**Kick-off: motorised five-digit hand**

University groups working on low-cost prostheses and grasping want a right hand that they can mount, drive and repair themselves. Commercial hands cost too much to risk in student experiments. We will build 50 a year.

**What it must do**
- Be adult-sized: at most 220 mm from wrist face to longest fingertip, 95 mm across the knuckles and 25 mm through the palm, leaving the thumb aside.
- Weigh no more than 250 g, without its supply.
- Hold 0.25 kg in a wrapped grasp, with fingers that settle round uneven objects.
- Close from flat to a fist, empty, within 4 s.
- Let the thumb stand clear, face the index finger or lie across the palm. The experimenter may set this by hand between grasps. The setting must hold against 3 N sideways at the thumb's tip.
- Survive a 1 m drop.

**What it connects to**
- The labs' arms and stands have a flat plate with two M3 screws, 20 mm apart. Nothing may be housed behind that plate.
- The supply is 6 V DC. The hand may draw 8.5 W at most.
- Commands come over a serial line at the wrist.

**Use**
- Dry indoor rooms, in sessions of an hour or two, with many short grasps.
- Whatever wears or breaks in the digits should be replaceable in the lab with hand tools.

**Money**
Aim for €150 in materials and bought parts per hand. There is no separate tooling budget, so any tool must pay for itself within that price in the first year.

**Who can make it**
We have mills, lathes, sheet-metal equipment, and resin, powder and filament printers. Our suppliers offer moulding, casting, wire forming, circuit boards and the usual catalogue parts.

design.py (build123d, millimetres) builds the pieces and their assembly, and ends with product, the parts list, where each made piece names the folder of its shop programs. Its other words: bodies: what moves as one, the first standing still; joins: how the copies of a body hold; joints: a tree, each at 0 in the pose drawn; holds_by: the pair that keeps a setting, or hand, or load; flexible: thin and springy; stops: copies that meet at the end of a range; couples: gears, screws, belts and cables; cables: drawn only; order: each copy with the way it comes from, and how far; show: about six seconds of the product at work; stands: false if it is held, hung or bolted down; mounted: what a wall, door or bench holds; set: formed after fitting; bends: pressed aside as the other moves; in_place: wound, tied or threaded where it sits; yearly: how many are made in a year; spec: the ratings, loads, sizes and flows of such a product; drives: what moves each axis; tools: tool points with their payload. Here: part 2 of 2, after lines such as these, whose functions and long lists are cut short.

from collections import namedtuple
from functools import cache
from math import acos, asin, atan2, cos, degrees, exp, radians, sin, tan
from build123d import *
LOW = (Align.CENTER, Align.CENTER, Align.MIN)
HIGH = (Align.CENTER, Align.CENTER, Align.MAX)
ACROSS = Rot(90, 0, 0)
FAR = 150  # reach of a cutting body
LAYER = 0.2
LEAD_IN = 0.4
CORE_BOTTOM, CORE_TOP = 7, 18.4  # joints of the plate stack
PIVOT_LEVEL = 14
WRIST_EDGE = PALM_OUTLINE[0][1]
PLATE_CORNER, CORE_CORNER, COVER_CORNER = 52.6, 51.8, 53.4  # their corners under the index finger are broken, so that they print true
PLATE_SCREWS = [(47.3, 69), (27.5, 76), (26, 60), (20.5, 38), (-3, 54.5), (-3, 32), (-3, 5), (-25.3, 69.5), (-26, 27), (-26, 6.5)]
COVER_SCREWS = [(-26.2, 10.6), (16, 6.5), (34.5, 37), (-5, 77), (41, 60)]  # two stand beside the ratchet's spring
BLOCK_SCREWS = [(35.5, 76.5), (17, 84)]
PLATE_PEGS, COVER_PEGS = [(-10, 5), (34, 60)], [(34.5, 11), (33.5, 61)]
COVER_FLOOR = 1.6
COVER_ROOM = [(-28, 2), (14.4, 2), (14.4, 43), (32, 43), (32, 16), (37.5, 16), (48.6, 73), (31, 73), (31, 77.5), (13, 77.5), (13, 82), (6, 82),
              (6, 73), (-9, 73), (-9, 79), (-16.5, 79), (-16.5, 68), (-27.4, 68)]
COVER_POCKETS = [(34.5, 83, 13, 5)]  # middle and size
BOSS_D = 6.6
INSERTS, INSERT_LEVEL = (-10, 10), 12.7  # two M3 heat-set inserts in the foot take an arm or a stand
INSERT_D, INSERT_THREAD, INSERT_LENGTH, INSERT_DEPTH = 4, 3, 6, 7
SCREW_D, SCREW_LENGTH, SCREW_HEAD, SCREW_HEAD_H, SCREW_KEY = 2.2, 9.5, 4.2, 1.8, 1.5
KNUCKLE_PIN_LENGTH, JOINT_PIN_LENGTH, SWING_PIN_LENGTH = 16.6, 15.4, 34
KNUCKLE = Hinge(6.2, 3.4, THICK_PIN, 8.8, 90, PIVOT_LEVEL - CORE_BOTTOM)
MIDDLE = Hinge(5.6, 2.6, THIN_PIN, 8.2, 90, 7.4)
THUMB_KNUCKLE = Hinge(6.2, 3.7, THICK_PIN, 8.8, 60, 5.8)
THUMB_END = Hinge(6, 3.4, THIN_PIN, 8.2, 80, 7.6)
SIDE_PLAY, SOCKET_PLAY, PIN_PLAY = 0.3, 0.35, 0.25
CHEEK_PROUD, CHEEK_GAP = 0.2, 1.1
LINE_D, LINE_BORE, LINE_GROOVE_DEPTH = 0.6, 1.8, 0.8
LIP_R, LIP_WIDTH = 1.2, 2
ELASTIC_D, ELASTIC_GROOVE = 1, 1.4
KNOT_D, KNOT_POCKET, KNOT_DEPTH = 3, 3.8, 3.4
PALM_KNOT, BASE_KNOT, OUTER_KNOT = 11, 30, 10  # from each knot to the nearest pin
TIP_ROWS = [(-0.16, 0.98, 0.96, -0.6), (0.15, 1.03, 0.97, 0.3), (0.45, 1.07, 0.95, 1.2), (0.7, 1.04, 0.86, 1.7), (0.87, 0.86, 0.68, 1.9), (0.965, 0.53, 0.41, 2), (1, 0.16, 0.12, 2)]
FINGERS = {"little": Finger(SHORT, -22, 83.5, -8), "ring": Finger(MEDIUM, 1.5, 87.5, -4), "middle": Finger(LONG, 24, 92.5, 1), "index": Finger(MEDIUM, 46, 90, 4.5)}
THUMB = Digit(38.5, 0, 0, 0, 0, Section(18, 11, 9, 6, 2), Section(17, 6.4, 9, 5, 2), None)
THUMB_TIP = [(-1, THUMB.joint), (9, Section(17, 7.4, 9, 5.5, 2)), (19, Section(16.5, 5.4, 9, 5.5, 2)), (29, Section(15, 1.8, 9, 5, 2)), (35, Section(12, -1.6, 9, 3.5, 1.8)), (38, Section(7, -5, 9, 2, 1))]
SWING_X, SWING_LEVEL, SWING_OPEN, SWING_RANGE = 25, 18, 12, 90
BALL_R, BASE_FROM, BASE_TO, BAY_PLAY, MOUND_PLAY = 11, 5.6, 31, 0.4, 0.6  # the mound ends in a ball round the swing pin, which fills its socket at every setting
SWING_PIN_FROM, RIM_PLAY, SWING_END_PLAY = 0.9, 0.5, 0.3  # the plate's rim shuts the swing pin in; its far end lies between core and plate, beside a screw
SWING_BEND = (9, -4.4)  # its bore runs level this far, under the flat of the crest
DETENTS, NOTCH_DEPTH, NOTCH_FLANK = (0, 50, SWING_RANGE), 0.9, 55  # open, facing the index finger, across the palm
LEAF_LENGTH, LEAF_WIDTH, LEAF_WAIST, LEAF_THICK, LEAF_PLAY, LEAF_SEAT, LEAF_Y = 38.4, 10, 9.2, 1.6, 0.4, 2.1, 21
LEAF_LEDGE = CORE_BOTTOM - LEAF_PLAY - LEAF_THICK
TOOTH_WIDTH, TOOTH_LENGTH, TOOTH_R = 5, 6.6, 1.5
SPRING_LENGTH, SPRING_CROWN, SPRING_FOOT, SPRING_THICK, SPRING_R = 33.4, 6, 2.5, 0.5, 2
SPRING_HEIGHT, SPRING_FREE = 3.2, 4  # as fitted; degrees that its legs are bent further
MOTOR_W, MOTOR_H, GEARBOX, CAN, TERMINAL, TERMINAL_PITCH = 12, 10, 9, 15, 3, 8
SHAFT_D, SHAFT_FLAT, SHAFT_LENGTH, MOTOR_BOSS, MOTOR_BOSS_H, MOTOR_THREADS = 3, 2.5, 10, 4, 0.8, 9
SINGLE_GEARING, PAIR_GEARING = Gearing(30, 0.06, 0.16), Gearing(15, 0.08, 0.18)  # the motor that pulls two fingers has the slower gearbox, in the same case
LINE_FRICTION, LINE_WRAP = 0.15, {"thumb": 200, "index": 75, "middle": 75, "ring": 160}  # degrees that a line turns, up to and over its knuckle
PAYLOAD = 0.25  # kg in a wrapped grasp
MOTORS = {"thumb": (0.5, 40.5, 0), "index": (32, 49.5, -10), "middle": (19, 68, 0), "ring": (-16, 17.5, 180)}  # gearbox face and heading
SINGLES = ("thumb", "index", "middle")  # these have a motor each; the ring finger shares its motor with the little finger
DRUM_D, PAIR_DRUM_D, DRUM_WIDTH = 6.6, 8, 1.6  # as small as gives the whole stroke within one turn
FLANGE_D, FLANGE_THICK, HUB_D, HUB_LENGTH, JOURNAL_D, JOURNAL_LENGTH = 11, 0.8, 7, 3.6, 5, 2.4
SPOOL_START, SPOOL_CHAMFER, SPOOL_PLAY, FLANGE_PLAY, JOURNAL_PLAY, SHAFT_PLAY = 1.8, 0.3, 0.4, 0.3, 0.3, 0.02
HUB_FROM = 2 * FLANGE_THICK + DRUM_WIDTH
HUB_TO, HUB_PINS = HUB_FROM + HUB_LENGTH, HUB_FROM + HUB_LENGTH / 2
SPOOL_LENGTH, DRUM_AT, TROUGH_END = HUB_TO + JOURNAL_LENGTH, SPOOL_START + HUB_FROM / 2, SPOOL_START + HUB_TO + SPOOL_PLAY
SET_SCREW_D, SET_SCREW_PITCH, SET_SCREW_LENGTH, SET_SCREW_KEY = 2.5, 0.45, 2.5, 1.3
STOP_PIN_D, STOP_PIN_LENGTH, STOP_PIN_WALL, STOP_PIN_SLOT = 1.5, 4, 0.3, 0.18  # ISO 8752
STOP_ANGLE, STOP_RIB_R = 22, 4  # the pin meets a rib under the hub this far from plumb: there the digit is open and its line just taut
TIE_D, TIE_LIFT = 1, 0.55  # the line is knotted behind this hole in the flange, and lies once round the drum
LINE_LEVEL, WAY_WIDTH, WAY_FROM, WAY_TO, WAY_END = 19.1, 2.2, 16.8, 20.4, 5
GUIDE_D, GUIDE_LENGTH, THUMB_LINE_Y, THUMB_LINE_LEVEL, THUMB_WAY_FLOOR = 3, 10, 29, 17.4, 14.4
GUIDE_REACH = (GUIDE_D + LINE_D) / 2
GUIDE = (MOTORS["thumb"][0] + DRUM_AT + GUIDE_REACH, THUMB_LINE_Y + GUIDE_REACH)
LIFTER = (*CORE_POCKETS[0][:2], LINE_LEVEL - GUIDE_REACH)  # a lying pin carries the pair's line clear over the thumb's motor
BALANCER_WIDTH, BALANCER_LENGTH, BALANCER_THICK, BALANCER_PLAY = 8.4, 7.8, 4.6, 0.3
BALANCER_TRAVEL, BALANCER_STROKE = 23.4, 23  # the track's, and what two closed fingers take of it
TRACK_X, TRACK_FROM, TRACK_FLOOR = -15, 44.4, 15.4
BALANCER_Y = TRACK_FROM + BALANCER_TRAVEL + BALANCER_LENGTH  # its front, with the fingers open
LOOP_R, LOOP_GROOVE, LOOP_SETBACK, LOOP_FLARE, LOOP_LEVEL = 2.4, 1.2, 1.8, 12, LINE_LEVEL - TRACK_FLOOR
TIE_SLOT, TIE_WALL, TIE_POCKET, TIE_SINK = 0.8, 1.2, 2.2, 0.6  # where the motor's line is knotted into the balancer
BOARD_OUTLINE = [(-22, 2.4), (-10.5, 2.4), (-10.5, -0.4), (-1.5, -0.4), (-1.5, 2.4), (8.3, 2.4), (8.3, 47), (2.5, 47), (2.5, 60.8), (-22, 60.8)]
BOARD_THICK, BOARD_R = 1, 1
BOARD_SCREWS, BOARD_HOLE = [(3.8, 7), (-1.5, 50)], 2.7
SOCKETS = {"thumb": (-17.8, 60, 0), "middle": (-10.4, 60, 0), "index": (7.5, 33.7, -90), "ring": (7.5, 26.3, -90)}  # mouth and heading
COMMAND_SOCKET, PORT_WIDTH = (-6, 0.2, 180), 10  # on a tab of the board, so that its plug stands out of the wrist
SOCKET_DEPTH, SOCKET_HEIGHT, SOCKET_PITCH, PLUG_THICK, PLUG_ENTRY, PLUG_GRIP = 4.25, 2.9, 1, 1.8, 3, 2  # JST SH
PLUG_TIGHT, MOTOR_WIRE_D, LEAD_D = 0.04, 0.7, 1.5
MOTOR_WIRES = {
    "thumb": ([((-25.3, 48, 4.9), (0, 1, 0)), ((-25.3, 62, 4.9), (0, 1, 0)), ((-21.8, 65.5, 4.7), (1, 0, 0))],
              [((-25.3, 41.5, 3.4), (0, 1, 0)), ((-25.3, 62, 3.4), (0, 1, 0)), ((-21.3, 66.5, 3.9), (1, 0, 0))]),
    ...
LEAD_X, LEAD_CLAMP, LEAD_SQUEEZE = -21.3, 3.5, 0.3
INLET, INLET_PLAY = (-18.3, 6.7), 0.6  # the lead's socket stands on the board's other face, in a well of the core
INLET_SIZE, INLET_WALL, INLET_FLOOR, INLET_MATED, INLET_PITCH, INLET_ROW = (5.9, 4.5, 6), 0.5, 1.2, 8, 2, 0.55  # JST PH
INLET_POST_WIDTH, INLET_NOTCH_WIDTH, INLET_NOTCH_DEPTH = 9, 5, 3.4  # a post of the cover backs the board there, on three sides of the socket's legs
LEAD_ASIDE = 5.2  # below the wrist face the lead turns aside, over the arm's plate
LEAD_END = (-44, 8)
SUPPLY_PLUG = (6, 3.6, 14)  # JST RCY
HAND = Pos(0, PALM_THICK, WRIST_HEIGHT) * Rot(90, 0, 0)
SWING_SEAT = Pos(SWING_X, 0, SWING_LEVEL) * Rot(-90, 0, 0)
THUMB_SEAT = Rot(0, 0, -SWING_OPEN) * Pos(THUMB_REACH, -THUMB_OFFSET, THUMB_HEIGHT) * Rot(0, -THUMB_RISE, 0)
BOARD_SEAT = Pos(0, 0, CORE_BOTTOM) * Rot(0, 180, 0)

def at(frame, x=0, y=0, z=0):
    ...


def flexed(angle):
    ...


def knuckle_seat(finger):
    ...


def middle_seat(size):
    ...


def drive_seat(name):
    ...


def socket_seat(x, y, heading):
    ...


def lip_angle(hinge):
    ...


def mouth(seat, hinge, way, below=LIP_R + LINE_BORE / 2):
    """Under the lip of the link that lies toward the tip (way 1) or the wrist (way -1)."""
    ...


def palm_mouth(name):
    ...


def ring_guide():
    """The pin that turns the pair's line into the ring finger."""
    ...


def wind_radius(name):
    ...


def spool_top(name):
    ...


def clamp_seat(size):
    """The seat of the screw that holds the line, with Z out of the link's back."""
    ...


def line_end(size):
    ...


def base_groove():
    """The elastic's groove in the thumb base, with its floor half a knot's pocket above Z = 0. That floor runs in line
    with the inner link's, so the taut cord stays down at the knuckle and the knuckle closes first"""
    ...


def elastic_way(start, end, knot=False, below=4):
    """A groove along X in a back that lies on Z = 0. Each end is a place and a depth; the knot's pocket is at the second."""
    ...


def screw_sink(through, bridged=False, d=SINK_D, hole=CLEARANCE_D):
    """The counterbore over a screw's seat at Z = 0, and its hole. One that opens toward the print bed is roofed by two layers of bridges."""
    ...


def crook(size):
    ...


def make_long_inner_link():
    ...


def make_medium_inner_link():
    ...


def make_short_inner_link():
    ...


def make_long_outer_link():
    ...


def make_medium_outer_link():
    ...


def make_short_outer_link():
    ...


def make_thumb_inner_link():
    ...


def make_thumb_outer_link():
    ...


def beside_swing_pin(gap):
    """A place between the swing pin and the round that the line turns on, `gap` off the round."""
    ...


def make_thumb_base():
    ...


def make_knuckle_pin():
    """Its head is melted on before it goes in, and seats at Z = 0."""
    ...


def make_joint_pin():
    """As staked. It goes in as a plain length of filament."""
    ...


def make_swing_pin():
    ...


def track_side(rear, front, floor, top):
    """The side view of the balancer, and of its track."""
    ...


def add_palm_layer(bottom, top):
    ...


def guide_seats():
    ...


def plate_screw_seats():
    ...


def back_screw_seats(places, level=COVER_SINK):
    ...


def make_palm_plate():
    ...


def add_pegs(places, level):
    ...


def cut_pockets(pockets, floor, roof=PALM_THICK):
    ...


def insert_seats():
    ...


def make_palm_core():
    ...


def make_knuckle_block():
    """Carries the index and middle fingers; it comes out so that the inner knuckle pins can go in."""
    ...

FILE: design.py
def make_back_cover():
    with BuildPart() as part:
        add_palm_layer(-1, CORE_BOTTOM)
        split(bisect_by=Plane.YZ.offset(COVER_CORNER), keep=Keep.BOTTOM)
        with BuildSketch(Plane.XY.offset(COVER_FLOOR)) as room:
            Polygon(*COVER_ROOM, align=None)
            fillet(room.vertices(), 1)
            with Locations(*COVER_SCREWS, *COVER_PEGS):
                Circle(BOSS_D / 2, mode=Mode.SUBTRACT)
        extrude(amount=CORE_BOTTOM, mode=Mode.SUBTRACT)
        cut_pockets(COVER_POCKETS, COVER_FLOOR)
        with BuildSketch(Plane.XY.offset(COVER_FLOOR)):  # the post that takes the push of the inlet plug; it stands against the wrist wall
            x, end = INLET[0], INLET[1] + INLET_SIZE[1] / 2
            with Locations((x, end)):
                RectangleRounded(INLET_POST_WIDTH, end, 0.6, align=(Align.CENTER, Align.MAX))
                RectangleRounded(INLET_NOTCH_WIDTH, 2 * INLET_NOTCH_DEPTH, 1, mode=Mode.SUBTRACT)
        extrude(amount=CORE_BOTTOM - BOARD_THICK - COVER_FLOOR)
        with Locations((SWING_X, LEAF_Y, LEAF_LEDGE)):  # the ratchet's seat, and under it the room of its spring
            Box(LEAF_WIDTH + LEAF_PLAY, LEAF_LENGTH + LEAF_PLAY, CORE_BOTTOM, align=LOW, mode=Mode.SUBTRACT)
            Box(LEAF_WIDTH + LEAF_PLAY, LEAF_LENGTH - 2 * LEAF_SEAT, SPRING_HEIGHT, align=HIGH, mode=Mode.SUBTRACT)
        with BuildSketch(Plane.XY.offset(CORE_BOTTOM - LEAD_IN)):
            with Locations((SWING_X, LEAF_Y)):
                Rectangle(LEAF_WIDTH + LEAF_PLAY, LEAF_LENGTH + LEAF_PLAY)
        extrude(amount=2 * LEAD_IN, taper=-40, mode=Mode.SUBTRACT)
        with Locations(socket_seat(*COMMAND_SOCKET) * Pos(Z=-BOARD_THICK)):  # port for the command socket
            Box(PORT_WIDTH, PORT_WIDTH, BOARD_THICK + SOCKET_HEIGHT + 0.5, align=LOW, mode=Mode.SUBTRACT)
        for finger in FINGERS.values():  # slots right through: the elastics lie against the core, and their knots go in from the back
            add(knuckle_seat(finger) * Pos(Z=-finger.size.root.back) * elastic_way((2, CORE_BOTTOM), (-PALM_KNOT, CORE_BOTTOM), knot=True, below=CORE_BOTTOM), mode=Mode.SUBTRACT)
        add([seat * screw_sink(CORE_BOTTOM, True) for seat in back_screw_seats(COVER_SCREWS + BLOCK_SCREWS)], mode=Mode.SUBTRACT)
        add_pegs(COVER_PEGS, CORE_BOTTOM)
    return part.part


def make_thumb_ratchet():
    """A leaf on two ledges, which guides a low, blunt tooth; its waist clears the walls. Seated, the leaf is straight and the spring does
    the pressing: the tooth is drawn into its notch by the swing pin's play, which it takes up. It holds 0.45 N m and clicks over at 0.8."""
    seated = SWING_LEVEL - BALL_R + NOTCH_DEPTH - TOOTH_R / sin(radians(NOTCH_FLANK))
    nose = seated + PIN_PLAY - CORE_BOTTOM + LEAF_PLAY
    with BuildPart() as part:
        with BuildSketch() as plan:
            Rectangle(LEAF_WIDTH, LEAF_LENGTH)
            chamfer(plan.vertices(), LEAD_IN)
            with GridLocations(LEAF_WAIST + LEAF_WIDTH, 0, 2, 1):
                RectangleRounded(LEAF_WIDTH, LEAF_LENGTH - 2 * LEAF_SEAT, 2, mode=Mode.SUBTRACT)
        extrude(amount=-LEAF_THICK)
        with BuildSketch(Plane.XZ):
            Polygon((-TOOTH_WIDTH / 2, 0), (TOOTH_WIDTH / 2, 0), (0.8 * TOOTH_R, nose + 0.5 * TOOTH_R), (-0.8 * TOOTH_R, nose + 0.5 * TOOTH_R), align=None)
            with Locations((0, nose)):
                Circle(TOOTH_R)
            Rectangle(FAR, FAR, align=(Align.CENTER, Align.MIN), mode=Mode.INTERSECT)
        extrude(amount=TOOTH_LENGTH / 2, both=True)
    return part.part


def spring_line():
    """The corners of the spring's middle line, from end to end."""
    low, high = SPRING_THICK / 2, SPRING_HEIGHT - SPRING_THICK / 2
    half = [(SPRING_CROWN / 2, high), (SPRING_LENGTH / 2 - SPRING_FOOT, low), (SPRING_LENGTH / 2, low)]
    return [(-x, z) for x, z in half[::-1]] + half


def make_ratchet_spring():
    """A bow of spring strip, drawn as fitted. At 47 N/mm it presses the tooth with 37 N, and with 68 N on a crest."""
    with BuildPart() as part:
        with BuildSketch(Plane.XZ):
            with BuildLine():
                FilletPolyline(*spring_line(), radius=SPRING_R + SPRING_THICK / 2)
            trace(line_width=SPRING_THICK)
        extrude(amount=LEAF_WIDTH / 2, both=True)
    return part.part


# Drives


def spool(drum_d):
    """Its set screw bears on the flat of the N20 shaft; the stop pin stands opposite, and the journal runs in the core."""
    bore, drum, flange, hub, journal = SHAFT_D / 2, drum_d / 2, FLANGE_D / 2, HUB_D / 2, JOURNAL_D / 2
    with BuildPart() as part:
        with BuildSketch(Plane.XZ):
            Polygon((bore + SPOOL_CHAMFER, 0), (flange, 0), (flange, FLANGE_THICK), (drum, FLANGE_THICK), (drum, HUB_FROM - FLANGE_THICK), (flange, HUB_FROM - FLANGE_THICK),
                    (flange, HUB_FROM), (hub, HUB_FROM), (hub, HUB_TO), (journal, HUB_TO), (journal, SPOOL_LENGTH - SPOOL_CHAMFER), (journal - SPOOL_CHAMFER, SPOOL_LENGTH),
                    (bore, SPOOL_LENGTH), (bore, SPOOL_CHAMFER), align=None)
        revolve(axis=Axis.Z)
        with Locations((0, 0, HUB_PINS)):
            Cylinder(SET_SCREW_D / 2, HUB_D, rotation=(-90, 0, 0), align=LOW, mode=Mode.SUBTRACT)
            Cylinder(STOP_PIN_D / 2, HUB_D, rotation=(90, 0, 0), align=LOW, mode=Mode.SUBTRACT)
        with Locations((drum + TIE_LIFT, 0, 0)):
            Cylinder(TIE_D / 2, FLANGE_THICK, align=LOW, mode=Mode.SUBTRACT)
    return part.part


def make_spool():
    return spool(DRUM_D)


def make_pair_spool():
    return spool(PAIR_DRUM_D)


def make_set_screw():
    with BuildPart() as part:
        Cylinder(SET_SCREW_D / 2, SET_SCREW_LENGTH, align=HIGH)
        chamfer(part.edges().sort_by(Axis.Z)[0], 0.3)
        with BuildSketch():
            RegularPolygon(SET_SCREW_KEY / 2, 6, major_radius=False)
        extrude(amount=-1, mode=Mode.SUBTRACT)
    return part.part


def make_stop_pin():
    with BuildPart() as part:
        Cylinder(STOP_PIN_D / 2, STOP_PIN_LENGTH, align=HIGH)
        chamfer(part.edges().filter_by(GeomType.CIRCLE), STOP_PIN_WALL / 2)
        Cylinder(STOP_PIN_D / 2 - STOP_PIN_WALL, STOP_PIN_LENGTH, align=HIGH, mode=Mode.SUBTRACT)
        Box(STOP_PIN_SLOT, STOP_PIN_D, STOP_PIN_LENGTH, align=(Align.CENTER, Align.MAX, Align.MAX), mode=Mode.SUBTRACT)
    return part.part


def make_balancer():
    """Slides in its track; the line of ring and little finger slips round its post. The motor's line pulls at the same level, so it doesn't tip.
    Both are laid in from above, and the plate keeps them there."""
    floor = LOOP_LEVEL - LINE_D / 2
    with BuildPart() as part:
        with BuildSketch(Plane.YZ):
            Polygon(*track_side(-BALANCER_LENGTH, 0, 0, BALANCER_THICK), align=None)
        extrude(amount=BALANCER_WIDTH / 2, both=True)
        chamfer(part.edges().filter_by(Axis.Z), LEAD_IN)
        with BuildSketch(Plane.XY.offset(floor)):
            with Locations((0, -LOOP_SETBACK)):
                Circle(LOOP_R + LOOP_GROOVE / 2)
                with Locations((0, 0.2 - LOOP_R)):
                    Rectangle(FAR, FAR, align=(Align.CENTER, Align.MIN))
            with Locations((0, -BALANCER_LENGTH)):
                Rectangle(TIE_SLOT, BALANCER_LENGTH)
        extrude(amount=BALANCER_THICK, mode=Mode.SUBTRACT)
        with Locations((0, TIE_WALL - BALANCER_LENGTH, floor - TIE_SINK)):  # the room of the knot
            Box(TIE_POCKET, TIE_POCKET, BALANCER_THICK, align=(Align.CENTER, Align.MIN, Align.MIN), mode=Mode.SUBTRACT)
        with BuildSketch(Plane.XY.offset(floor)):  # the post widens upward, which holds the line down
            with Locations((0, -LOOP_SETBACK)):
                Circle(LOOP_R - LOOP_GROOVE / 2 - 0.1)
        extrude(amount=BALANCER_THICK - floor, taper=-LOOP_FLARE)
        split(bisect_by=Plane.XZ, keep=Keep.TOP)
    return part.part


def make_gearmotor():
    end = -GEARBOX - CAN
    with BuildPart() as part:
        Box(MOTOR_W, MOTOR_H, 1.5, align=HIGH)
        with Locations((0, 0, 1 - GEARBOX)):
            Box(MOTOR_W, MOTOR_H, 1, align=HIGH)
        with Locations((MOTOR_W / 2 - 1.1, 1.1 - MOTOR_H / 2, -0.5), (1.1 - MOTOR_W / 2, MOTOR_H / 2 - 1.1, -0.5)):
            Cylinder(1, GEARBOX - 1, align=HIGH)  # posts between the plates
        with Locations((-1.8, -1.8, 0.8 - GEARBOX)):
            Cylinder(2.9, 3.2, align=LOW)  # a middle gear
        Cylinder(MOTOR_BOSS / 2, MOTOR_BOSS_H, align=LOW)
        Cylinder(SHAFT_D / 2 + 0.03, 4, mode=Mode.SUBTRACT)
        with GridLocations(MOTOR_THREADS, 0, 2, 1):
            Cylinder(0.8, 4, mode=Mode.SUBTRACT)
        with BuildSketch(Plane.XY.offset(-GEARBOX)):
            Circle(MOTOR_W / 2)
            Rectangle(MOTOR_W + 1, MOTOR_H, mode=Mode.INTERSECT)
        extrude(amount=-CAN)
        with Locations((0, 0, end)):
            Cylinder(2.5, 1, align=HIGH)  # rear bearing
            with GridLocations(TERMINAL_PITCH, 0, 2, 1):
                Box(0.4, 1.8, TERMINAL, align=HIGH)
    return part.part


def make_gearmotor_shaft():
    with BuildPart() as part:
        with Locations((0, 0, -4.5)):
            Cylinder((SHAFT_D - SHAFT_PLAY) / 2, SHAFT_LENGTH + 4.5, align=LOW)
        with Locations((0, SHAFT_FLAT - SHAFT_D / 2, MOTOR_BOSS_H + 0.2)):
            Box(SHAFT_D, SHAFT_D, SHAFT_LENGTH, align=(Align.CENTER, Align.MIN, Align.MIN), mode=Mode.SUBTRACT)
        with BuildSketch(Plane.XY.offset(-4.5)):
            Circle(3.3)
            with PolarLocations(3.5, 22):
                Rectangle(0.9, 0.5)  # teeth of the last gear
        extrude(amount=2.8)
    return part.part


def make_guide_pin():
    with BuildPart() as part:
        Cylinder(GUIDE_D / 2, GUIDE_LENGTH, align=LOW)
        chamfer(part.edges().filter_by(GeomType.CIRCLE), 0.3)
    return part.part


def make_insert():
    with BuildPart() as part:
        Cylinder(INSERT_D / 2, INSERT_LENGTH, align=HIGH)
        Cylinder(INSERT_THREAD / 2, INSERT_LENGTH, align=HIGH, mode=Mode.SUBTRACT)
    return part.part


def make_elastic_knot():
    with BuildPart() as part:
        Sphere(KNOT_D / 2)
    return part.part


def make_screw():
    with BuildPart() as part:
        Cylinder(SCREW_HEAD / 2, SCREW_HEAD_H, align=LOW)
        fillet(part.edges().sort_by(Axis.Z)[-1], 0.6)
        with BuildSketch(Plane.XY.offset(SCREW_HEAD_H)):
            RegularPolygon(SCREW_KEY / 2, 6, major_radius=False)
        extrude(amount=-1.2, mode=Mode.SUBTRACT)
        Cylinder(SCREW_D / 2, SCREW_LENGTH - 0.8 * SCREW_D, align=HIGH)
        with Locations((0, 0, -SCREW_LENGTH)):
            Cone(0.2, SCREW_D / 2, 0.8 * SCREW_D, align=LOW)
    return part.part


# Electrics


def make_board():
    with BuildPart() as part:
        with BuildSketch() as outline:
            Polygon(*[(-x, y) for x, y in BOARD_OUTLINE[::-1]], align=None)
            fillet(outline.vertices(), BOARD_R)
            with Locations(*[(-x, y) for x, y in BOARD_SCREWS]):
                Circle(BOARD_HOLE / 2, mode=Mode.SUBTRACT)
        extrude(amount=BOARD_THICK)
    return part.part


def socket(poles):
    """JST SH side-entry socket, with its mouth at Y = 0."""
    with BuildPart() as part:
        Box(poles * SOCKET_PITCH + 2, SOCKET_DEPTH, SOCKET_HEIGHT, align=(Align.CENTER, Align.MAX, Align.MIN))
        with Locations((0, 0, SOCKET_HEIGHT / 2)):
            Box(poles * SOCKET_PITCH + 1, 2 * PLUG_ENTRY, PLUG_THICK, mode=Mode.SUBTRACT)
        with Locations((0, 0, SOCKET_HEIGHT / 2)):
            Box(0.6, 2 * PLUG_ENTRY, PLUG_THICK / 2 + 0.3, align=LOW, mode=Mode.SUBTRACT)  # keyway
    return part.part


def make_motor_socket():
    return socket(2)


def make_command_socket():
    return socket(4)


def make_motor_plug():
    front = (Align.CENTER, Align.MAX, Align.CENTER)
    with BuildPart() as part:
        Box(2 * SOCKET_PITCH + 1 + PLUG_TIGHT, PLUG_ENTRY, PLUG_THICK, align=front)
        Box(0.5, PLUG_ENTRY, PLUG_THICK / 2 + 0.25, align=(Align.CENTER, Align.MAX, Align.MIN))  # key
        with Locations((0, PLUG_GRIP, 0)):
            Box(2 * SOCKET_PITCH + 2, PLUG_GRIP, SOCKET_HEIGHT - 0.3, align=front)
    return part.part


def make_inlet_socket():
    """JST PH top-entry socket."""
    wide, deep, high = INLET_SIZE
    with BuildPart() as part:
        Box(wide, deep, high, align=LOW)
        with Locations((0, 0, INLET_FLOOR)):
            Box(wide - 2 * INLET_WALL, deep - 2 * INLET_WALL, high, align=LOW, mode=Mode.SUBTRACT)
            Box(INLET_PITCH / 2, deep, high, align=(Align.CENTER, Align.MIN, Align.MIN), mode=Mode.SUBTRACT)  # keyway
    return part.part


def make_inlet_plug():
    wide, deep, high = INLET_SIZE
    with BuildPart() as part:
        with Locations((0, 0, INLET_FLOOR)):
            Box(wide - 2 * INLET_WALL + PLUG_TIGHT, deep - 2 * INLET_WALL, INLET_MATED - INLET_FLOOR, align=LOW)
            Box(INLET_PITCH / 2 - 0.2, deep / 2, high, align=(Align.CENTER, Align.MIN, Align.MIN))  # key
        with Locations((0, 0, INLET_MATED)):
            Box(wide, deep, INLET_FLOOR, align=HIGH)
    return part.part


def make_supply_plug():
    wide, thick, long = SUPPLY_PLUG
    with BuildPart() as part:
        Box(wide, thick, long, align=LOW)
        chamfer(part.edges().filter_by(Axis.Z).group_by(Axis.Y)[-1], 0.8)  # keyed corners
        with GridLocations(2.5, 0, 2, 1):
            Box(1.2, 1.2, 5, align=LOW, mode=Mode.SUBTRACT)
    return part.part


# Where everything stands

SIZE = {name: finger.size for name, finger in FINGERS.items()} | {"thumb": THUMB}
HINGES = {name: (KNUCKLE, MIDDLE) for name in FINGERS} | {"thumb": (THUMB_KNUCKLE, THUMB_END)}
BASE = HAND * SWING_SEAT
INNER = {name: HAND * knuckle_seat(finger) for name, finger in FINGERS.items()} | {"thumb": BASE * THUMB_SEAT}
JOINT_AT = {name: INNER[name] * middle_seat(size) for name, size in SIZE.items()}
OUTER = {name: JOINT_AT[name] * flexed(size.rest / 2) for name, size in SIZE.items()}
PIN_SIDE = {"little": 1, "ring": -1, "middle": 1, "index": -1, "thumb": -1}  # where each knuckle pin goes in and has its head
KNUCKLE_PIN = {name: INNER[name] * Pos(Y=side * (SIZE[name].root.width / 2 + CHEEK_PROUD)) * Rot(-90 * side, 0, 0) for name, side in PIN_SIDE.items()}
DRIVE = {name: HAND * drive_seat(name) * Plane.YZ.location for name in MOTORS}
SPOOL_TURN = {"thumb": -1, "index": 1, "middle": 1, "ring": -1}
SHAFT = {name: DRIVE[name] * Rot(0, 0, SPOOL_TURN[name] * STOP_ANGLE) for name in MOTORS}
SPOOL = {name: SHAFT[name] * Pos(Z=SPOOL_START) for name in MOTORS}
SET_SCREW = {name: SPOOL[name] * Pos(0, SHAFT_FLAT - SHAFT_D / 2 + SET_SCREW_LENGTH, HUB_PINS) * Rot(-90, 0, 0) for name in MOTORS}
STOP_PIN = {name: SPOOL[name] * Pos(0, -FLANGE_D / 2, HUB_PINS) * ACROSS for name in MOTORS}
SOCKET = {name: HAND * socket_seat(*SOCKETS[name]) for name in MOTORS}
BALANCER = HAND * Pos(TRACK_X, BALANCER_Y, TRACK_FLOOR)
INLET_SEAT = HAND * Pos(*INLET, CORE_BOTTOM)


def way(frame, x=0, y=0, z=0):
    return (at(frame, x, y, z) - frame.position).normalized()


def run(body, frame, *points):
    """A straight stretch of cable on one body."""
    first, last = at(frame, *points[0]), at(frame, *points[-1])
    return [[body, at(frame, *point), (last - first).normalized()] for point in points]


def backward(stretch):
    return [[body, point, -heading] for body, point, heading in stretch[::-1]]


def over_knuckle(before, after, seat, hinge):
    """The line from lip to lip, or from the palm, lying in the tongue's groove."""
    top = hinge.ball - LINE_GROOVE_DEPTH + LINE_D / 2 + 0.2
    end = mouth(Location(), hinge, 1, LIP_R + LINE_D)
    start = Vector(-WAY_END, 0, LINE_LEVEL - PIVOT_LEVEL) if before == "palm" else Vector(-end.X, 0, end.Z)
    return [[body, at(seat, *point), way(seat, 1, 0, 2 * (point.Z - top) / point.X)] for body, point in ((before, start), (after, end))]


def within(body, start, end, first=2.5, last=2.5):
    heading = (end - start).normalized()
    return [[body, start + heading * first, heading], [body, end - heading * last, heading]]


def digit_line(name):
    """From the knuckle to the screw in the outer link."""
    first, second = HINGES[name]
    root, inner, outer = "thumb base" if name == "thumb" else "palm", f"{name} inner", f"{name} outer"
    return [*over_knuckle(root, inner, INNER[name], first), *within(inner, mouth(INNER[name], first, 1), mouth(JOINT_AT[name], second, -1)),
            *over_knuckle(inner, outer, JOINT_AT[name], second), *within(outer, mouth(JOINT_AT[name], second, 1), at(OUTER[name], *line_end(SIZE[name])), last=0)]


def from_spool(name):
    start, end = spool_top(name), palm_mouth(name)
    heading = (end - start).normalized()
    return [[body, at(HAND, *point), way(HAND, *heading)] for body, point in ((f"{name} spool", start), ("palm", end - heading * 3))]


def balancer_line():
    """From the pair's spool over the lying pin to its knot in the balancer."""
    start, knot = spool_top("ring"), Vector(TRACK_X, BALANCER_Y - BALANCER_LENGTH + TIE_WALL, LINE_LEVEL)
    crest = Vector(LIFTER[0], LIFTER[1], LINE_LEVEL + 0.05)
    return [["ring spool", at(HAND, *start), way(HAND, *(crest - start))], ["palm", at(HAND, *crest), way(HAND, *(knot - crest))],
            *run("balancer", HAND, knot - Vector(0, TIE_WALL), knot + Vector(0, TIE_POCKET / 2))]


def turn(body, frame, radius, *angles):
    """Places on an arc round the frame's Z, run counterclockwise."""
    return [[body, at(frame * Rot(0, 0, angle), radius), way(frame * Rot(0, 0, angle), y=1)] for angle in angles]


def pair_line():
    """One line from the little finger through the balancer and round a guide pin to the ring finger."""
    guide = HAND * Pos(ring_guide().X, ring_guide().Y, LINE_LEVEL)
    return [*backward(digit_line("little")), *turn("balancer", BALANCER * Pos(0, -LOOP_SETBACK, LOOP_LEVEL), LOOP_R, 210, 288),
            *turn("palm", guide, GUIDE_REACH + 0.05, 288, 364), *digit_line("ring")]


def thumb_line():
    bend = at(BASE, *SWING_BEND, THUMB_LINE_Y + LINE_D / 2)
    return [["thumb spool", at(HAND, *spool_top("thumb")), way(HAND, y=-1)], *turn("palm", HAND * Pos(*GUIDE, THUMB_LINE_LEVEL), GUIDE_REACH + 0.05, 180, 270),
            ["palm", at(HAND, SWING_X - BALL_R, THUMB_LINE_Y, THUMB_LINE_LEVEL + 0.9), way(HAND, 1, 0, 0.12)],
            *within("thumb base", at(BASE, *beside_swing_pin(LINE_D / 2 + 0.05)), bend, 0, 2),
            *within("thumb base", bend, mouth(INNER["thumb"], THUMB_KNUCKLE, -1), first=2), *digit_line("thumb")]


def knot_seats(name):
    """The two knots of an elastic, each drawn against the wall of its pocket."""
    size, pull = SIZE[name], (KNOT_POCKET - KNOT_D) / 2
    if name == "thumb":
        root = BASE * base_groove() * Pos(pull - BASE_KNOT, 0, KNOT_DEPTH / 2)
    else:
        root = INNER[name] * Pos(pull - PALM_KNOT, 0, -KNUCKLE.elastic - KNOT_DEPTH / 2)
    return [root, OUTER[name] * Pos(OUTER_KNOT - pull, 0, KNOT_DEPTH / 2 - size.joint.back)]


def elastic(name):
    """Braided cord with a rubber core, knotted a quarter shorter than it lies: 1.6 N open and 2.5 N closed, at 80% stretch.
    The middle finger, the heaviest, has it knotted a third shorter: 1.9 N open and 2.8 N closed. Its knots lift out, and can be tied again."""
    size, (first, second), lift = SIZE[name], HINGES[name], ELASTIC_D / 2 + 0.15
    root, joint = -first.elastic - lift, -second.elastic - lift
    if name == "thumb":
        anchor = run("thumb base", BASE * base_groove(), *[(x, 0, KNOT_DEPTH / 2 - lift) for x in (-BASE_KNOT, -1.5)])
    else:
        anchor = run("palm", INNER[name], (-PALM_KNOT, 0, root), (-1.5, 0, root))
    return [*anchor, *run(f"{name} inner", INNER[name], (1.5, 0, root - LAYER), (size.inner, 0, joint - LAYER + middle_seat(size).position.Z)),
            *run(f"{name} outer", OUTER[name], (0 if size.rest else 1.5, 0, joint), (OUTER_KNOT, 0, joint))]


def motor_wire(name, side):
    """From a terminal down through the well, and through the room in the cover to its plug."""
    terminal = DRIVE[name] * Pos(side * (TERMINAL_PITCH / 2 - 0.5), 0, 0.8 - GEARBOX - CAN - TERMINAL)
    foot, down = at(HAND.inverse() * terminal), way(HAND, 0, 0, -1)
    middle = [["palm", at(HAND, x, y, z), way(HAND, *heading)] for (x, y, z), heading in MOTOR_WIRES[name][side < 0]]
    plug = at(SOCKET[name], side * SOCKET_PITCH / 2, PLUG_GRIP, SOCKET_HEIGHT / 2)
    return [["palm", terminal.position, down], ["palm", at(HAND, foot.X, foot.Y, CORE_BOTTOM + 0.5), down], *middle, ["palm", plug, way(SOCKET[name], 0, -1)]]

def supply_wire(side):
    """From the supply plug through the clamp at the wrist, and down into the plug on the board."""
    x, level, up = LEAD_X + side * LEAD_D / 2, CORE_TOP - (LEAD_D - LEAD_SQUEEZE) / 2, way(HAND, 0, 1)
    return [["palm", Vector(LEAD_END[0] + side * LEAD_D / 2, LEAD_END[1], SUPPLY_PLUG[2]), up],
            *run("palm", HAND, *[(aside, WRIST_EDGE - LEAD_ASIDE - side * LEAD_D / 2, level) for aside in (-32, -26)]),
            ["palm", at(HAND, x, WRIST_EDGE - 1, level), up], ["palm", at(HAND, x, WRIST_EDGE + LEAD_CLAMP - 0.5, level), up],
            ["palm", at(INLET_SEAT, side * INLET_PITCH / 2, INLET_ROW, INLET_MATED), way(HAND, 0, 0.3, -1)]]


if __name__ == "__main__":
    medium_inner, medium_outer, knuckle_pin, joint_pin = make_medium_inner_link(), make_medium_outer_link(), make_knuckle_pin(), make_joint_pin()
    motor, shaft, small_spool, screw, motor_socket, plug = make_gearmotor(), make_gearmotor_shaft(), make_spool(), make_screw(), make_motor_socket(), make_motor_plug()
    knot, guide_pin, set_screw, stop_pin, insert = make_elastic_knot(), make_guide_pin(), make_set_screw(), make_stop_pin(), make_insert()
    assembly = Compound(children=[
        HAND * make_palm_core(),  # Palm core-1
        HAND * make_palm_plate(),  # Palm plate-1
        HAND * make_knuckle_block(),  # Knuckle block-1
        HAND * make_back_cover(),  # Back cover-1
        INNER["little"] * make_short_inner_link(),  # Little finger inner link-1
        OUTER["little"] * make_short_outer_link(),  # Little finger outer link-1
        INNER["ring"] * medium_inner,  # Ring finger inner link-1
        OUTER["ring"] * medium_outer,  # Ring finger outer link-1
        INNER["middle"] * make_long_inner_link(),  # Middle finger inner link-1
        OUTER["middle"] * make_long_outer_link(),  # Middle finger outer link-1
        INNER["index"] * medium_inner,  # Index finger inner link-1
        OUTER["index"] * medium_outer,  # Index finger outer link-1
        BASE * make_thumb_base(),  # Thumb base-1
        INNER["thumb"] * make_thumb_inner_link(),  # Thumb inner link-1
        OUTER["thumb"] * make_thumb_outer_link(),  # Thumb outer link-1
        *[place * knuckle_pin for place in KNUCKLE_PIN.values()],  # Knuckle pin
        *[place * ACROSS * joint_pin for place in JOINT_AT.values()],  # Joint pin
        BASE * Pos(Z=SWING_PIN_FROM + SWING_PIN_LENGTH / 2) * make_swing_pin(),  # Swing pin-1
        HAND * Pos(SWING_X, LEAF_Y, CORE_BOTTOM - LEAF_PLAY) * make_thumb_ratchet(),  # Thumb ratchet-1
        HAND * Pos(SWING_X, LEAF_Y, LEAF_LEDGE - SPRING_HEIGHT) * Rot(0, 0, 90) * make_ratchet_spring(),  # Ratchet spring-1
        *[DRIVE[name] * motor for name in SINGLES],  # Gearmotor
        *[SHAFT[name] * shaft for name in SINGLES],  # Gearmotor shaft
        *[SPOOL[name] * small_spool for name in SINGLES],  # Spool
        DRIVE["ring"] * motor,  # Pair gearmotor-1
        SHAFT["ring"] * shaft,  # Pair gearmotor shaft-1
        SPOOL["ring"] * make_pair_spool(),  # Pair spool-1
        *[place * set_screw for place in SET_SCREW.values()],  # Set screw
        *[place * stop_pin for place in STOP_PIN.values()],  # Stop pin
        BALANCER * make_balancer(),  # Balancer-1
        *[HAND * seat * guide_pin for seat in [*guide_seats(), Pos(LIFTER) * Rot(0, 90, 0) * Pos(Z=-GUIDE_LENGTH / 2)]],  # Guide pin
        *[HAND * seat * insert for seat in insert_seats()],  # Wrist insert
        HAND * BOARD_SEAT * make_board(),  # Driver board-1
        *[place * motor_socket for place in SOCKET.values()],  # Motor socket
        *[place * Pos(Z=SOCKET_HEIGHT / 2) * plug for place in SOCKET.values()],  # Motor plug
        HAND * socket_seat(*COMMAND_SOCKET) * make_command_socket(),  # Command socket-1
        INLET_SEAT * make_inlet_socket(),  # Inlet socket-1
        INLET_SEAT * make_inlet_plug(),  # Inlet plug-1
        Pos(*LEAD_END, 0) * make_supply_plug(),  # Supply plug-1
        *[HAND * seat * screw for seat in plate_screw_seats()],  # Plate screw
        *[HAND * seat * screw for seat in back_screw_seats(COVER_SCREWS + BLOCK_SCREWS)],  # Cover screw
        *[HAND * seat * screw for seat in back_screw_seats(BOARD_SCREWS, CORE_BOTTOM - BOARD_THICK)],  # Board screw
        *[OUTER[name] * clamp_seat(size) * screw for name, size in SIZE.items()],  # Tendon screw
        *[place * knot for name in SIZE for place in knot_seats(name)],  # Elastic knot
    ])

DIGITS = list(SIZE)
LINKS = {name: (f"{name.title()}{' finger' * (name != 'thumb')} inner link", f"{name.title()}{' finger' * (name != 'thumb')} outer link") for name in DIGITS}
FOLDERS = {"little": "short", "ring": "medium", "middle": "long", "index": "medium", "thumb": "thumb"}
DIGIT_NO = {name: k + 1 for k, name in enumerate(DIGITS)}
MOTOR_NO = {name: k + 1 for k, name in enumerate(MOTORS)}
SPOOLS = {name: f"Spool-{MOTOR_NO[name]}" for name in SINGLES} | {"ring": "Pair spool-1"}
GEARMOTORS = {name: f"Gearmotor-{MOTOR_NO[name]}" for name in SINGLES} | {"ring": "Pair gearmotor-1"}
SHAFTS = {name: f"Gearmotor shaft-{MOTOR_NO[name]}" for name in SINGLES} | {"ring": "Pair gearmotor shaft-1"}
BLACK = {"material": "PETG", "finish": "#2c2d31 plastic"}
NYLON = {"material": "PA6", "finish": "dark grey plastic"}
ALUMINIUM = {"material": "aluminium 6061-T6", "finish": "aluminium"}
SCREW = {"bought": "TAPPING 2.2x9.5", "finish": "stainless steel"}


def n20(name, gearing):
    """The two pieces of a bought gearmotor."""
    unit = {"bought": f"micro metal gear motor N20, 6 V, {gearing.rpm} rpm", "material": "steel"}
    threads = [{"male": False, "d": 1.6, "pitch": 0.35, "from": [x, 0, 0], "to": [x, 0, -1.5]} for x in (-MOTOR_THREADS / 2, MOTOR_THREADS / 2)]
    return {name: {**unit, "finish": "zinc steel", "grams": 8.5, "threads": threads}, f"{name} shaft": {**unit, "finish": "steel", "grams": 1.5}}


def stroke(hinge):
    """Line that one hinge gives up as it closes: open, it runs under two lips and over the tongue; closed, round the lips alone."""
    lip, tongue = LIP_R + LINE_D / 2, hinge.ball - LINE_GROOVE_DEPTH + LINE_D / 2
    slant = acos((lip + tongue) / hinge.lip)
    opened = hinge.lip * sin(slant) + (lip + tongue) * (lip_angle(hinge) - slant)
    return 2 * (opened - LIP_R - lip * radians(hinge.sweep / 2))


def digit_stroke(name):
    return sum(stroke(hinge) for hinge in HINGES[name])


def spool_ratio(name):
    return degrees(digit_stroke(name) / wind_radius(name)) / HINGES[name][0].sweep


def drive(name):
    """What reaches the knuckle: the line's pull, less its friction, on the tongue's radius. For the pair it is the sum of both knuckles."""
    arm = HINGES[name][0].ball - LINE_GROOVE_DEPTH + LINE_D / 2
    ratio = arm / wind_radius(name) * (BALANCER_STROKE / digit_stroke(name) if name == "ring" else 1)
    share = exp(-LINE_FRICTION * radians(LINE_WRAP[name]))
    gearing = SINGLE_GEARING if name in SINGLES else PAIR_GEARING
    return {"joint": f"{name} knuckle", "by": [GEARMOTORS[name], SHAFTS[name]],
            "rated": round(gearing.rated * ratio * share, 3), "peak": round(gearing.peak * ratio * share, 3), "speed": round(6 * gearing.rpm / ratio)}


def pad(name):
    """Where a digit's tip bears on what it holds."""
    size, (along, _, thick, lift), (x, section) = SIZE[name], TIP_ROWS[2], THUMB_TIP[2]
    if size is THUMB:
        return at(OUTER[name], x, 0, section.top)
    return at(OUTER[name] * crook(size) * flexed(size.bend), along * size.tip, 0, lift + thick * (size.neck.top + size.neck.back) / 2)


def digit_steps(name):
    (inner, outer), k = LINKS[name], DIGIT_NO[name]
    return [{"put": [f"{outer}-1"]},
            {"put": [f"{inner}-1"], "from": way(JOINT_AT[name], -1, 0, 0.3), "travel": 20},
            {"put": [f"Joint pin-{k}"], "from": way(JOINT_AT[name], y=-1), "travel": 18}]  # staked on the bench, while both cheeks are free


def hang(name):
    """A digit onto its tongue, and its pin in from the free side."""
    return [{"group": name, "steps": digit_steps(name)}, {"put": [f"@{name}"], "from": way(INNER[name], 1, 0, 0.3), "travel": 20},
            {"put": [f"Knuckle pin-{DIGIT_NO[name]}"], "from": way(INNER[name], y=PIN_SIDE[name]), "travel": 20}]


def drive_steps(name):
    """The line is knotted into the spool on the bench, and the drive goes in with its stop pin against the rib."""
    k = MOTOR_NO[name]
    spool_steps = [{"put": [SPOOLS[name]]}, {"put": [f"Stop pin-{k}"], "from": way(STOP_PIN[name], z=1), "travel": 6}]
    return [{"group": f"{name} drive", "steps": [{"put": [GEARMOTORS[name], SHAFTS[name]]},
                                                 {"group": f"{name} winder", "steps": spool_steps}, {"put": [f"@{name} winder"], "from": way(DRIVE[name], z=1), "travel": 12},
                                                 {"put": [f"Set screw-{k}"], "from": way(SET_SCREW[name], z=1), "travel": 6}]},
            {"put": [f"@{name} drive"], "from": FRONT, "travel": 20}]


def copies(name, count):
    return [f"{name}-{k + 1}" for k in range(count)]


FRONT, BACK, WRIST = [0, -1, 0], [0, 1, 0], [0, 0, -1]
COVER_COPIES = copies("Cover screw", len(COVER_SCREWS + BLOCK_SCREWS))

product = {
    "name": "Printed robotic hand with five tendon-driven digits",
    "yearly": 50,
    "pieces": {
        "Palm core": {"folder": "palm_core", **BLACK},
        "Palm plate": {"folder": "palm_plate", **BLACK},  # its face and the outer links' palm sides are brushed with 0.4 mm of soft polyurethane rubber, which isn't drawn
        "Knuckle block": {"folder": "knuckle_block", **BLACK},
        "Back cover": {"folder": "back_cover", **BLACK},
        **{LINKS[name][k]: {"folder": f"{FOLDERS[name]}_{link}_link", **BLACK} for name in DIGITS for k, link in enumerate(("inner", "outer"))},
        "Thumb base": {"folder": "thumb_base", **BLACK},
        "Thumb ratchet": {"folder": "thumb_ratchet", **BLACK, "flexible": True},
        "Ratchet spring": {"folder": "ratchet_spring", "material": "stainless spring steel 301", "finish": "stainless steel", "flexible": True},
        "Spool": {"folder": "spool", **ALUMINIUM},
        "Pair spool": {"folder": "pair_spool", **ALUMINIUM},
        "Balancer": {"folder": "balancer", **BLACK},
        "Knuckle pin": {"folder": "knuckle_pin", **NYLON},
        "Joint pin": {"folder": "joint_pin", **NYLON, "set": True},
        "Swing pin": {"folder": "swing_pin", **NYLON},
        "Driver board": {"folder": "board", "material": "FR4", "finish": "green"},
        **n20("Gearmotor", SINGLE_GEARING),
        **n20("Pair gearmotor", PAIR_GEARING),
        "Elastic knot": {"bought": "elastic cord 1 mm, rubber core in a polyester braid, its knotted end", "material": "rubber", "finish": "light grey fabric", "grams": 0.02},  # tied in the cord itself
        "Guide pin": {"bought": "ISO2338 3x10"},
        "Set screw": {"bought": "ISO4026 M2.5x2.5"},
        "Stop pin": {"bought": "slotted spring pin ISO 8752 1.5 x 4, heavy duty, 1.58 kN", "material": "spring steel", "finish": "oiled spring steel", "grams": 0.033, "flexible": True},
        "Wrist insert": {"bought": "INSERT M3x6"},
        "Motor socket": {"bought": "JST SH socket SM02B-SRSS-TB, 2 poles, 1 A", "material": "PA6", "finish": "beige plastic", "grams": 0.06},
        "Command socket": {"bought": "JST SH socket SM04B-SRSS-TB, 4 poles, 1 A", "material": "PA6", "finish": "beige plastic", "grams": 0.1},
        "Motor plug": {"bought": "JST SH plug SHR-02V-S, 2 poles, 1 A", "material": "PA6", "finish": "white plastic", "grams": 0.05},
        "Inlet socket": {"bought": "JST PH socket B2B-PH-K-S, 2 poles, 2 A", "material": "PA6", "finish": "white plastic", "grams": 0.12},
        "Inlet plug": {"bought": "JST PH plug PHR-2, 2 poles, 2 A", "material": "PA6", "finish": "white plastic", "grams": 0.1},
        "Supply plug": {"bought": "JST RCY plug, 2 poles, 6 V 3 A supply", "material": "PA6", "finish": "red plastic", "grams": 0.5},
        **{name: SCREW for name in ("Plate screw", "Cover screw", "Board screw", "Tendon screw")},
    },
    "bodies": {
        "palm": ["Palm core-1"],
        "thumb base": ["Thumb base-1", f"Elastic knot-{2 * DIGIT_NO['thumb'] - 1}"],
        **{f"{name} inner": [f"{LINKS[name][0]}-1", f"Knuckle pin-{k}", f"Joint pin-{k}"] for name, k in DIGIT_NO.items()},
        **{f"{name} outer": [f"{LINKS[name][1]}-1", f"Tendon screw-{k}", f"Elastic knot-{2 * k}"] for name, k in DIGIT_NO.items()},
        **{f"{name} spool": [SPOOLS[name], SHAFTS[name], f"Set screw-{k}", f"Stop pin-{k}"] for name, k in MOTOR_NO.items()},
        "balancer": ["Balancer-1"],
    },
    "joins": [
        *[[f"{pin_name}-{k}", f"{LINKS[name][0]}-1", how] for name, k in DIGIT_NO.items() for pin_name, how in (("Knuckle pin", "press"), ("Joint pin", "stake"))],
        *[[name, "Driver board-1", "solder"] for name in [*copies("Motor socket", len(MOTORS)), "Command socket-1", "Inlet socket-1"]],
        *[[f"Motor plug-{k}", f"Motor socket-{k}", "press"] for k in MOTOR_NO.values()],
        ["Inlet plug-1", "Inlet socket-1", "press"],
        *[[f"Stop pin-{k}", SPOOLS[name], "press"] for name, k in MOTOR_NO.items()],
        *[[name, "Palm core-1", "press"] for name in copies("Wrist insert", len(INSERTS))],
    ],
    "joints": [
        {"name": "thumb swing", "type": "hinge", "on": "palm", "moves": "thumb base", "at": at(BASE, z=LEAF_Y), "axis": way(BASE, z=-1), "range": [0, SWING_RANGE], "holds_by": ["Thumb ratchet-1", "Thumb base-1"]},
        *[{"name": f"{name} knuckle", "type": "hinge", "on": "thumb base" if name == "thumb" else "palm", "moves": f"{name} inner", "at": INNER[name].position, "axis": way(INNER[name], y=-1), "range": [0, HINGES[name][0].sweep]} for name in DIGITS],
        *[{"name": f"{name} joint", "type": "hinge", "on": f"{name} inner", "moves": f"{name} outer", "at": JOINT_AT[name].position, "axis": way(INNER[name], y=-1), "range": [0, HINGES[name][1].sweep]} for name in DIGITS],
        *[{"name": f"{name} spool", "type": "hinge", "on": "palm", "moves": f"{name} spool", "at": DRIVE[name].position, "axis": way(DRIVE[name], z=SPOOL_TURN[name]), "range": [0, 360 - 2 * STOP_ANGLE]} for name in MOTORS],
        {"name": "balancer", "type": "slide", "on": "palm", "moves": "balancer", "at": at(BALANCER, 0, -BALANCER_LENGTH / 2, BALANCER_THICK / 2), "axis": way(HAND, y=-1), "range": [0, BALANCER_TRAVEL]},
    ],
    "stops": [
        *[{"joint": "thumb swing", "at": end, "between": ["Thumb base-1", "Palm core-1"]} for end in (0, SWING_RANGE)],
        *[{"joint": f"{name} spool", "at": 0, "between": [f"Stop pin-{k}", "Palm core-1"]} for name, k in MOTOR_NO.items()],
    ],
    # A line fixes only the sum of the angles that it bends. A free digit closes at its knuckle first and then at the next joint; a link that
    # meets something stops, and the others close on. Swinging the thumb slackens its line by up to 2.6 mm. The couples are true at both
    # ends of the stroke; between them all move in step
    "couples": [
        {"follows": "little knuckle", "drive": "ring knuckle", "ratio": 1, "cable": True},
        *[{"follows": f"{name} joint", "drive": f"{name} knuckle", "ratio": HINGES[name][1].sweep / HINGES[name][0].sweep, "cable": True} for name in DIGITS],
        *[{"follows": f"{name} spool", "drive": f"{name} knuckle", "ratio": spool_ratio(name), "cable": True} for name in SINGLES],
        {"follows": "balancer", "drive": "ring knuckle", "ratio": BALANCER_STROKE / KNUCKLE.sweep, "cable": True},
        {"follows": "ring spool", "drive": "balancer", "ratio": degrees(1 / wind_radius("ring")), "cable": True},
    ],
    "bends": [["Thumb ratchet-1", "Thumb base-1"]],
    "drives": [drive(name) for name in MOTORS],
    # Each motor bears a quarter of the payload, and an elastic takes a further 0.012 N m at each knuckle (0.015 at the middle finger's). With the fingers' weight,
    # ring and little finger ask 0.085 N m half open, where the balancer gives them 0.097, and 0.078 in a close grasp, where it gives 0.086.
    "tools": [{"on": f"{LINKS[name][1]}-1", "at": pad(name), "payload_kg": PAYLOAD / len(MOTORS) / (2 if name in ("ring", "little") else 1)} for name in DIGITS],
    # Rails. 6 V, 3 A from an outside supply: JST RCY plug, red and black lead of 0.2 mm2, JST PH plug (2 A), board J1, 1.5 A resettable fuse,
    # polarity transistor, 440 uF; it feeds four MOSFET bridges and their gate drivers, 1.4 A at most. 3.3 V, 20 mA from the board's MCP1703: controller.
    # Motors, each on a red and black pair of 0.08 mm2 with a JST SH plug (1 A): thumb, driver U2, Q2 to Q5, J2; middle, U3, Q6 to Q9, J3;
    # index, U4, Q10 to Q13, J4; ring and little, U5, Q14 to Q17, J5. Winding and shunt limit a held motor to 0.34 A, whatever the controller does.
    # Sensors: the ATmega328P reads each bridge's 2.2 ohm shunt: 0.3 V at rated torque, and 0.75 V for as long as a grip or the spool's stop holds the motor.
    # Over 0.65 V for 0.1 s it brakes that motor (over 0.35 V in a gentle grip, and on opening); its watchdog brakes all four.
    # Whatever the shunt reads, it also brakes a motor that has run one way for 8 s, and keeps it braked until the command changes.
    # Commands come in at J6.
    # There is no brake, encoder or stop button: the gearing holds a light grip, and pulling the plug cuts the drives.
    "cables": [
        *[{"d": LINE_D, "finish": "white fabric", "through": points} for points in (
            [*from_spool("index"), *digit_line("index")], [*from_spool("middle"), *digit_line("middle")], thumb_line(), pair_line(), balancer_line())],
        *[{"d": ELASTIC_D, "finish": "light grey fabric", "through": elastic(name)} for name in DIGITS],
        *[{"d": MOTOR_WIRE_D, "finish": f"{colour} plastic", "through": motor_wire(name, side)} for name in MOTORS for side, colour in ((1, "red"), (-1, "black"))],
        *[{"d": LEAD_D, "finish": f"{colour} plastic", "through": supply_wire(side)} for side, colour in ((-1, "red"), (1, "black"))],
    ],
    "order": [
        {"put": ["Palm core-1"]},
        {"put": copies("Wrist insert", len(INSERTS)), "from": WRIST, "travel": 10},
        {"group": "board", "steps": [{"put": ["Driver board-1"]}, {"put": [*copies("Motor socket", len(MOTORS)), "Command socket-1"], "from": BACK, "travel": 8},
                                     {"put": ["Inlet socket-1"], "from": FRONT, "travel": 8}]},
        {"put": ["@board"], "from": BACK, "travel": 15},
        {"put": copies("Board screw", len(BOARD_SCREWS)), "from": BACK, "travel": 15},
        *hang("little"), *hang("ring"),
        {"group": "whole thumb", "steps": [{"put": ["Thumb base-1"]}, *hang("thumb")]},
        *[step for name in MOTORS for step in drive_steps(name)],
        *[{"put": [f"Motor plug-{k}"], "path": [way(SOCKET[name], y=1) * (PLUG_ENTRY + 1), [0, 10, 0]]} for name, k in MOTOR_NO.items()],
        {"put": ["@whole thumb"], "from": FRONT, "travel": 25},
        {"put": ["Swing pin-1"], "from": WRIST, "travel": 40},
        {"group": "cover", "steps": [{"put": ["Back cover-1"]}, *[{"put": [name], "from": FRONT, "travel": 10} for name in ("Ratchet spring-1", "Thumb ratchet-1")]]},
        {"put": ["@cover"], "from": BACK, "travel": 20},  # it lies on the bench, and the hand is lowered onto its pegs
        {"put": COVER_COPIES[:len(COVER_SCREWS)], "from": BACK, "travel": 15},
        {"group": "block", "steps": [{"put": ["Knuckle block-1"]}, *hang("middle"), *hang("index")]},
        {"put": ["@block"], "from": FRONT, "travel": 30},  # down its dovetail, onto the cover
        {"put": COVER_COPIES[len(COVER_SCREWS):], "from": BACK, "travel": 15},
        {"put": [*copies("Guide pin", 3), "Balancer-1"], "from": FRONT, "travel": 15},  # the lines are laid in and threaded
        {"put": ["Inlet plug-1", "Supply plug-1"], "from": FRONT, "travel": 15},  # their lead is laid in its groove
        {"put": ["Palm plate-1"], "from": FRONT, "travel": 45},
        {"put": copies("Plate screw", len(PLATE_SCREWS)), "from": FRONT, "travel": 15},  # they draw the swing pin's far end down against the ratchet's spring
        *[{"put": [f"Tendon screw-{k}"], "from": way(OUTER[name] * clamp_seat(SIZE[name]), z=1), "travel": 15} for name, k in DIGIT_NO.items()],  # with the spools on their stops
        {"put": copies("Elastic knot", 2 * len(DIGITS)), "in_place": "tied"},
    ],
    "show": [
        {"move": {"index knuckle": 85, "middle knuckle": 85, "ring knuckle": 44}, "seconds": 1.7},
        {"move": {"ring knuckle": 85, "thumb knuckle": 35}, "seconds": 1.6},
        {"move": {"index knuckle": 0, "middle knuckle": 0, "ring knuckle": 40, "thumb knuckle": 0}, "seconds": 1.7},
        {"move": {"thumb swing": DETENTS[1]}, "seconds": 0.5},
        {"move": {"index knuckle": 32, "middle knuckle": 35, "thumb knuckle": 16}, "seconds": 0.8},
        {"move": {"index knuckle": 0, "middle knuckle": 0, "ring knuckle": 0, "thumb knuckle": 0, "thumb swing": 0}, "seconds": 1.6},
    ],
    "stands": False,
    "mounted": ["Palm core-1"],  # by two M3 screws, 20 apart, into the inserts of its foot
    "spec": {"grams": 211, "volts": 6, "watts": 8.5, "use": "held", "drop_mm": 1000},
}
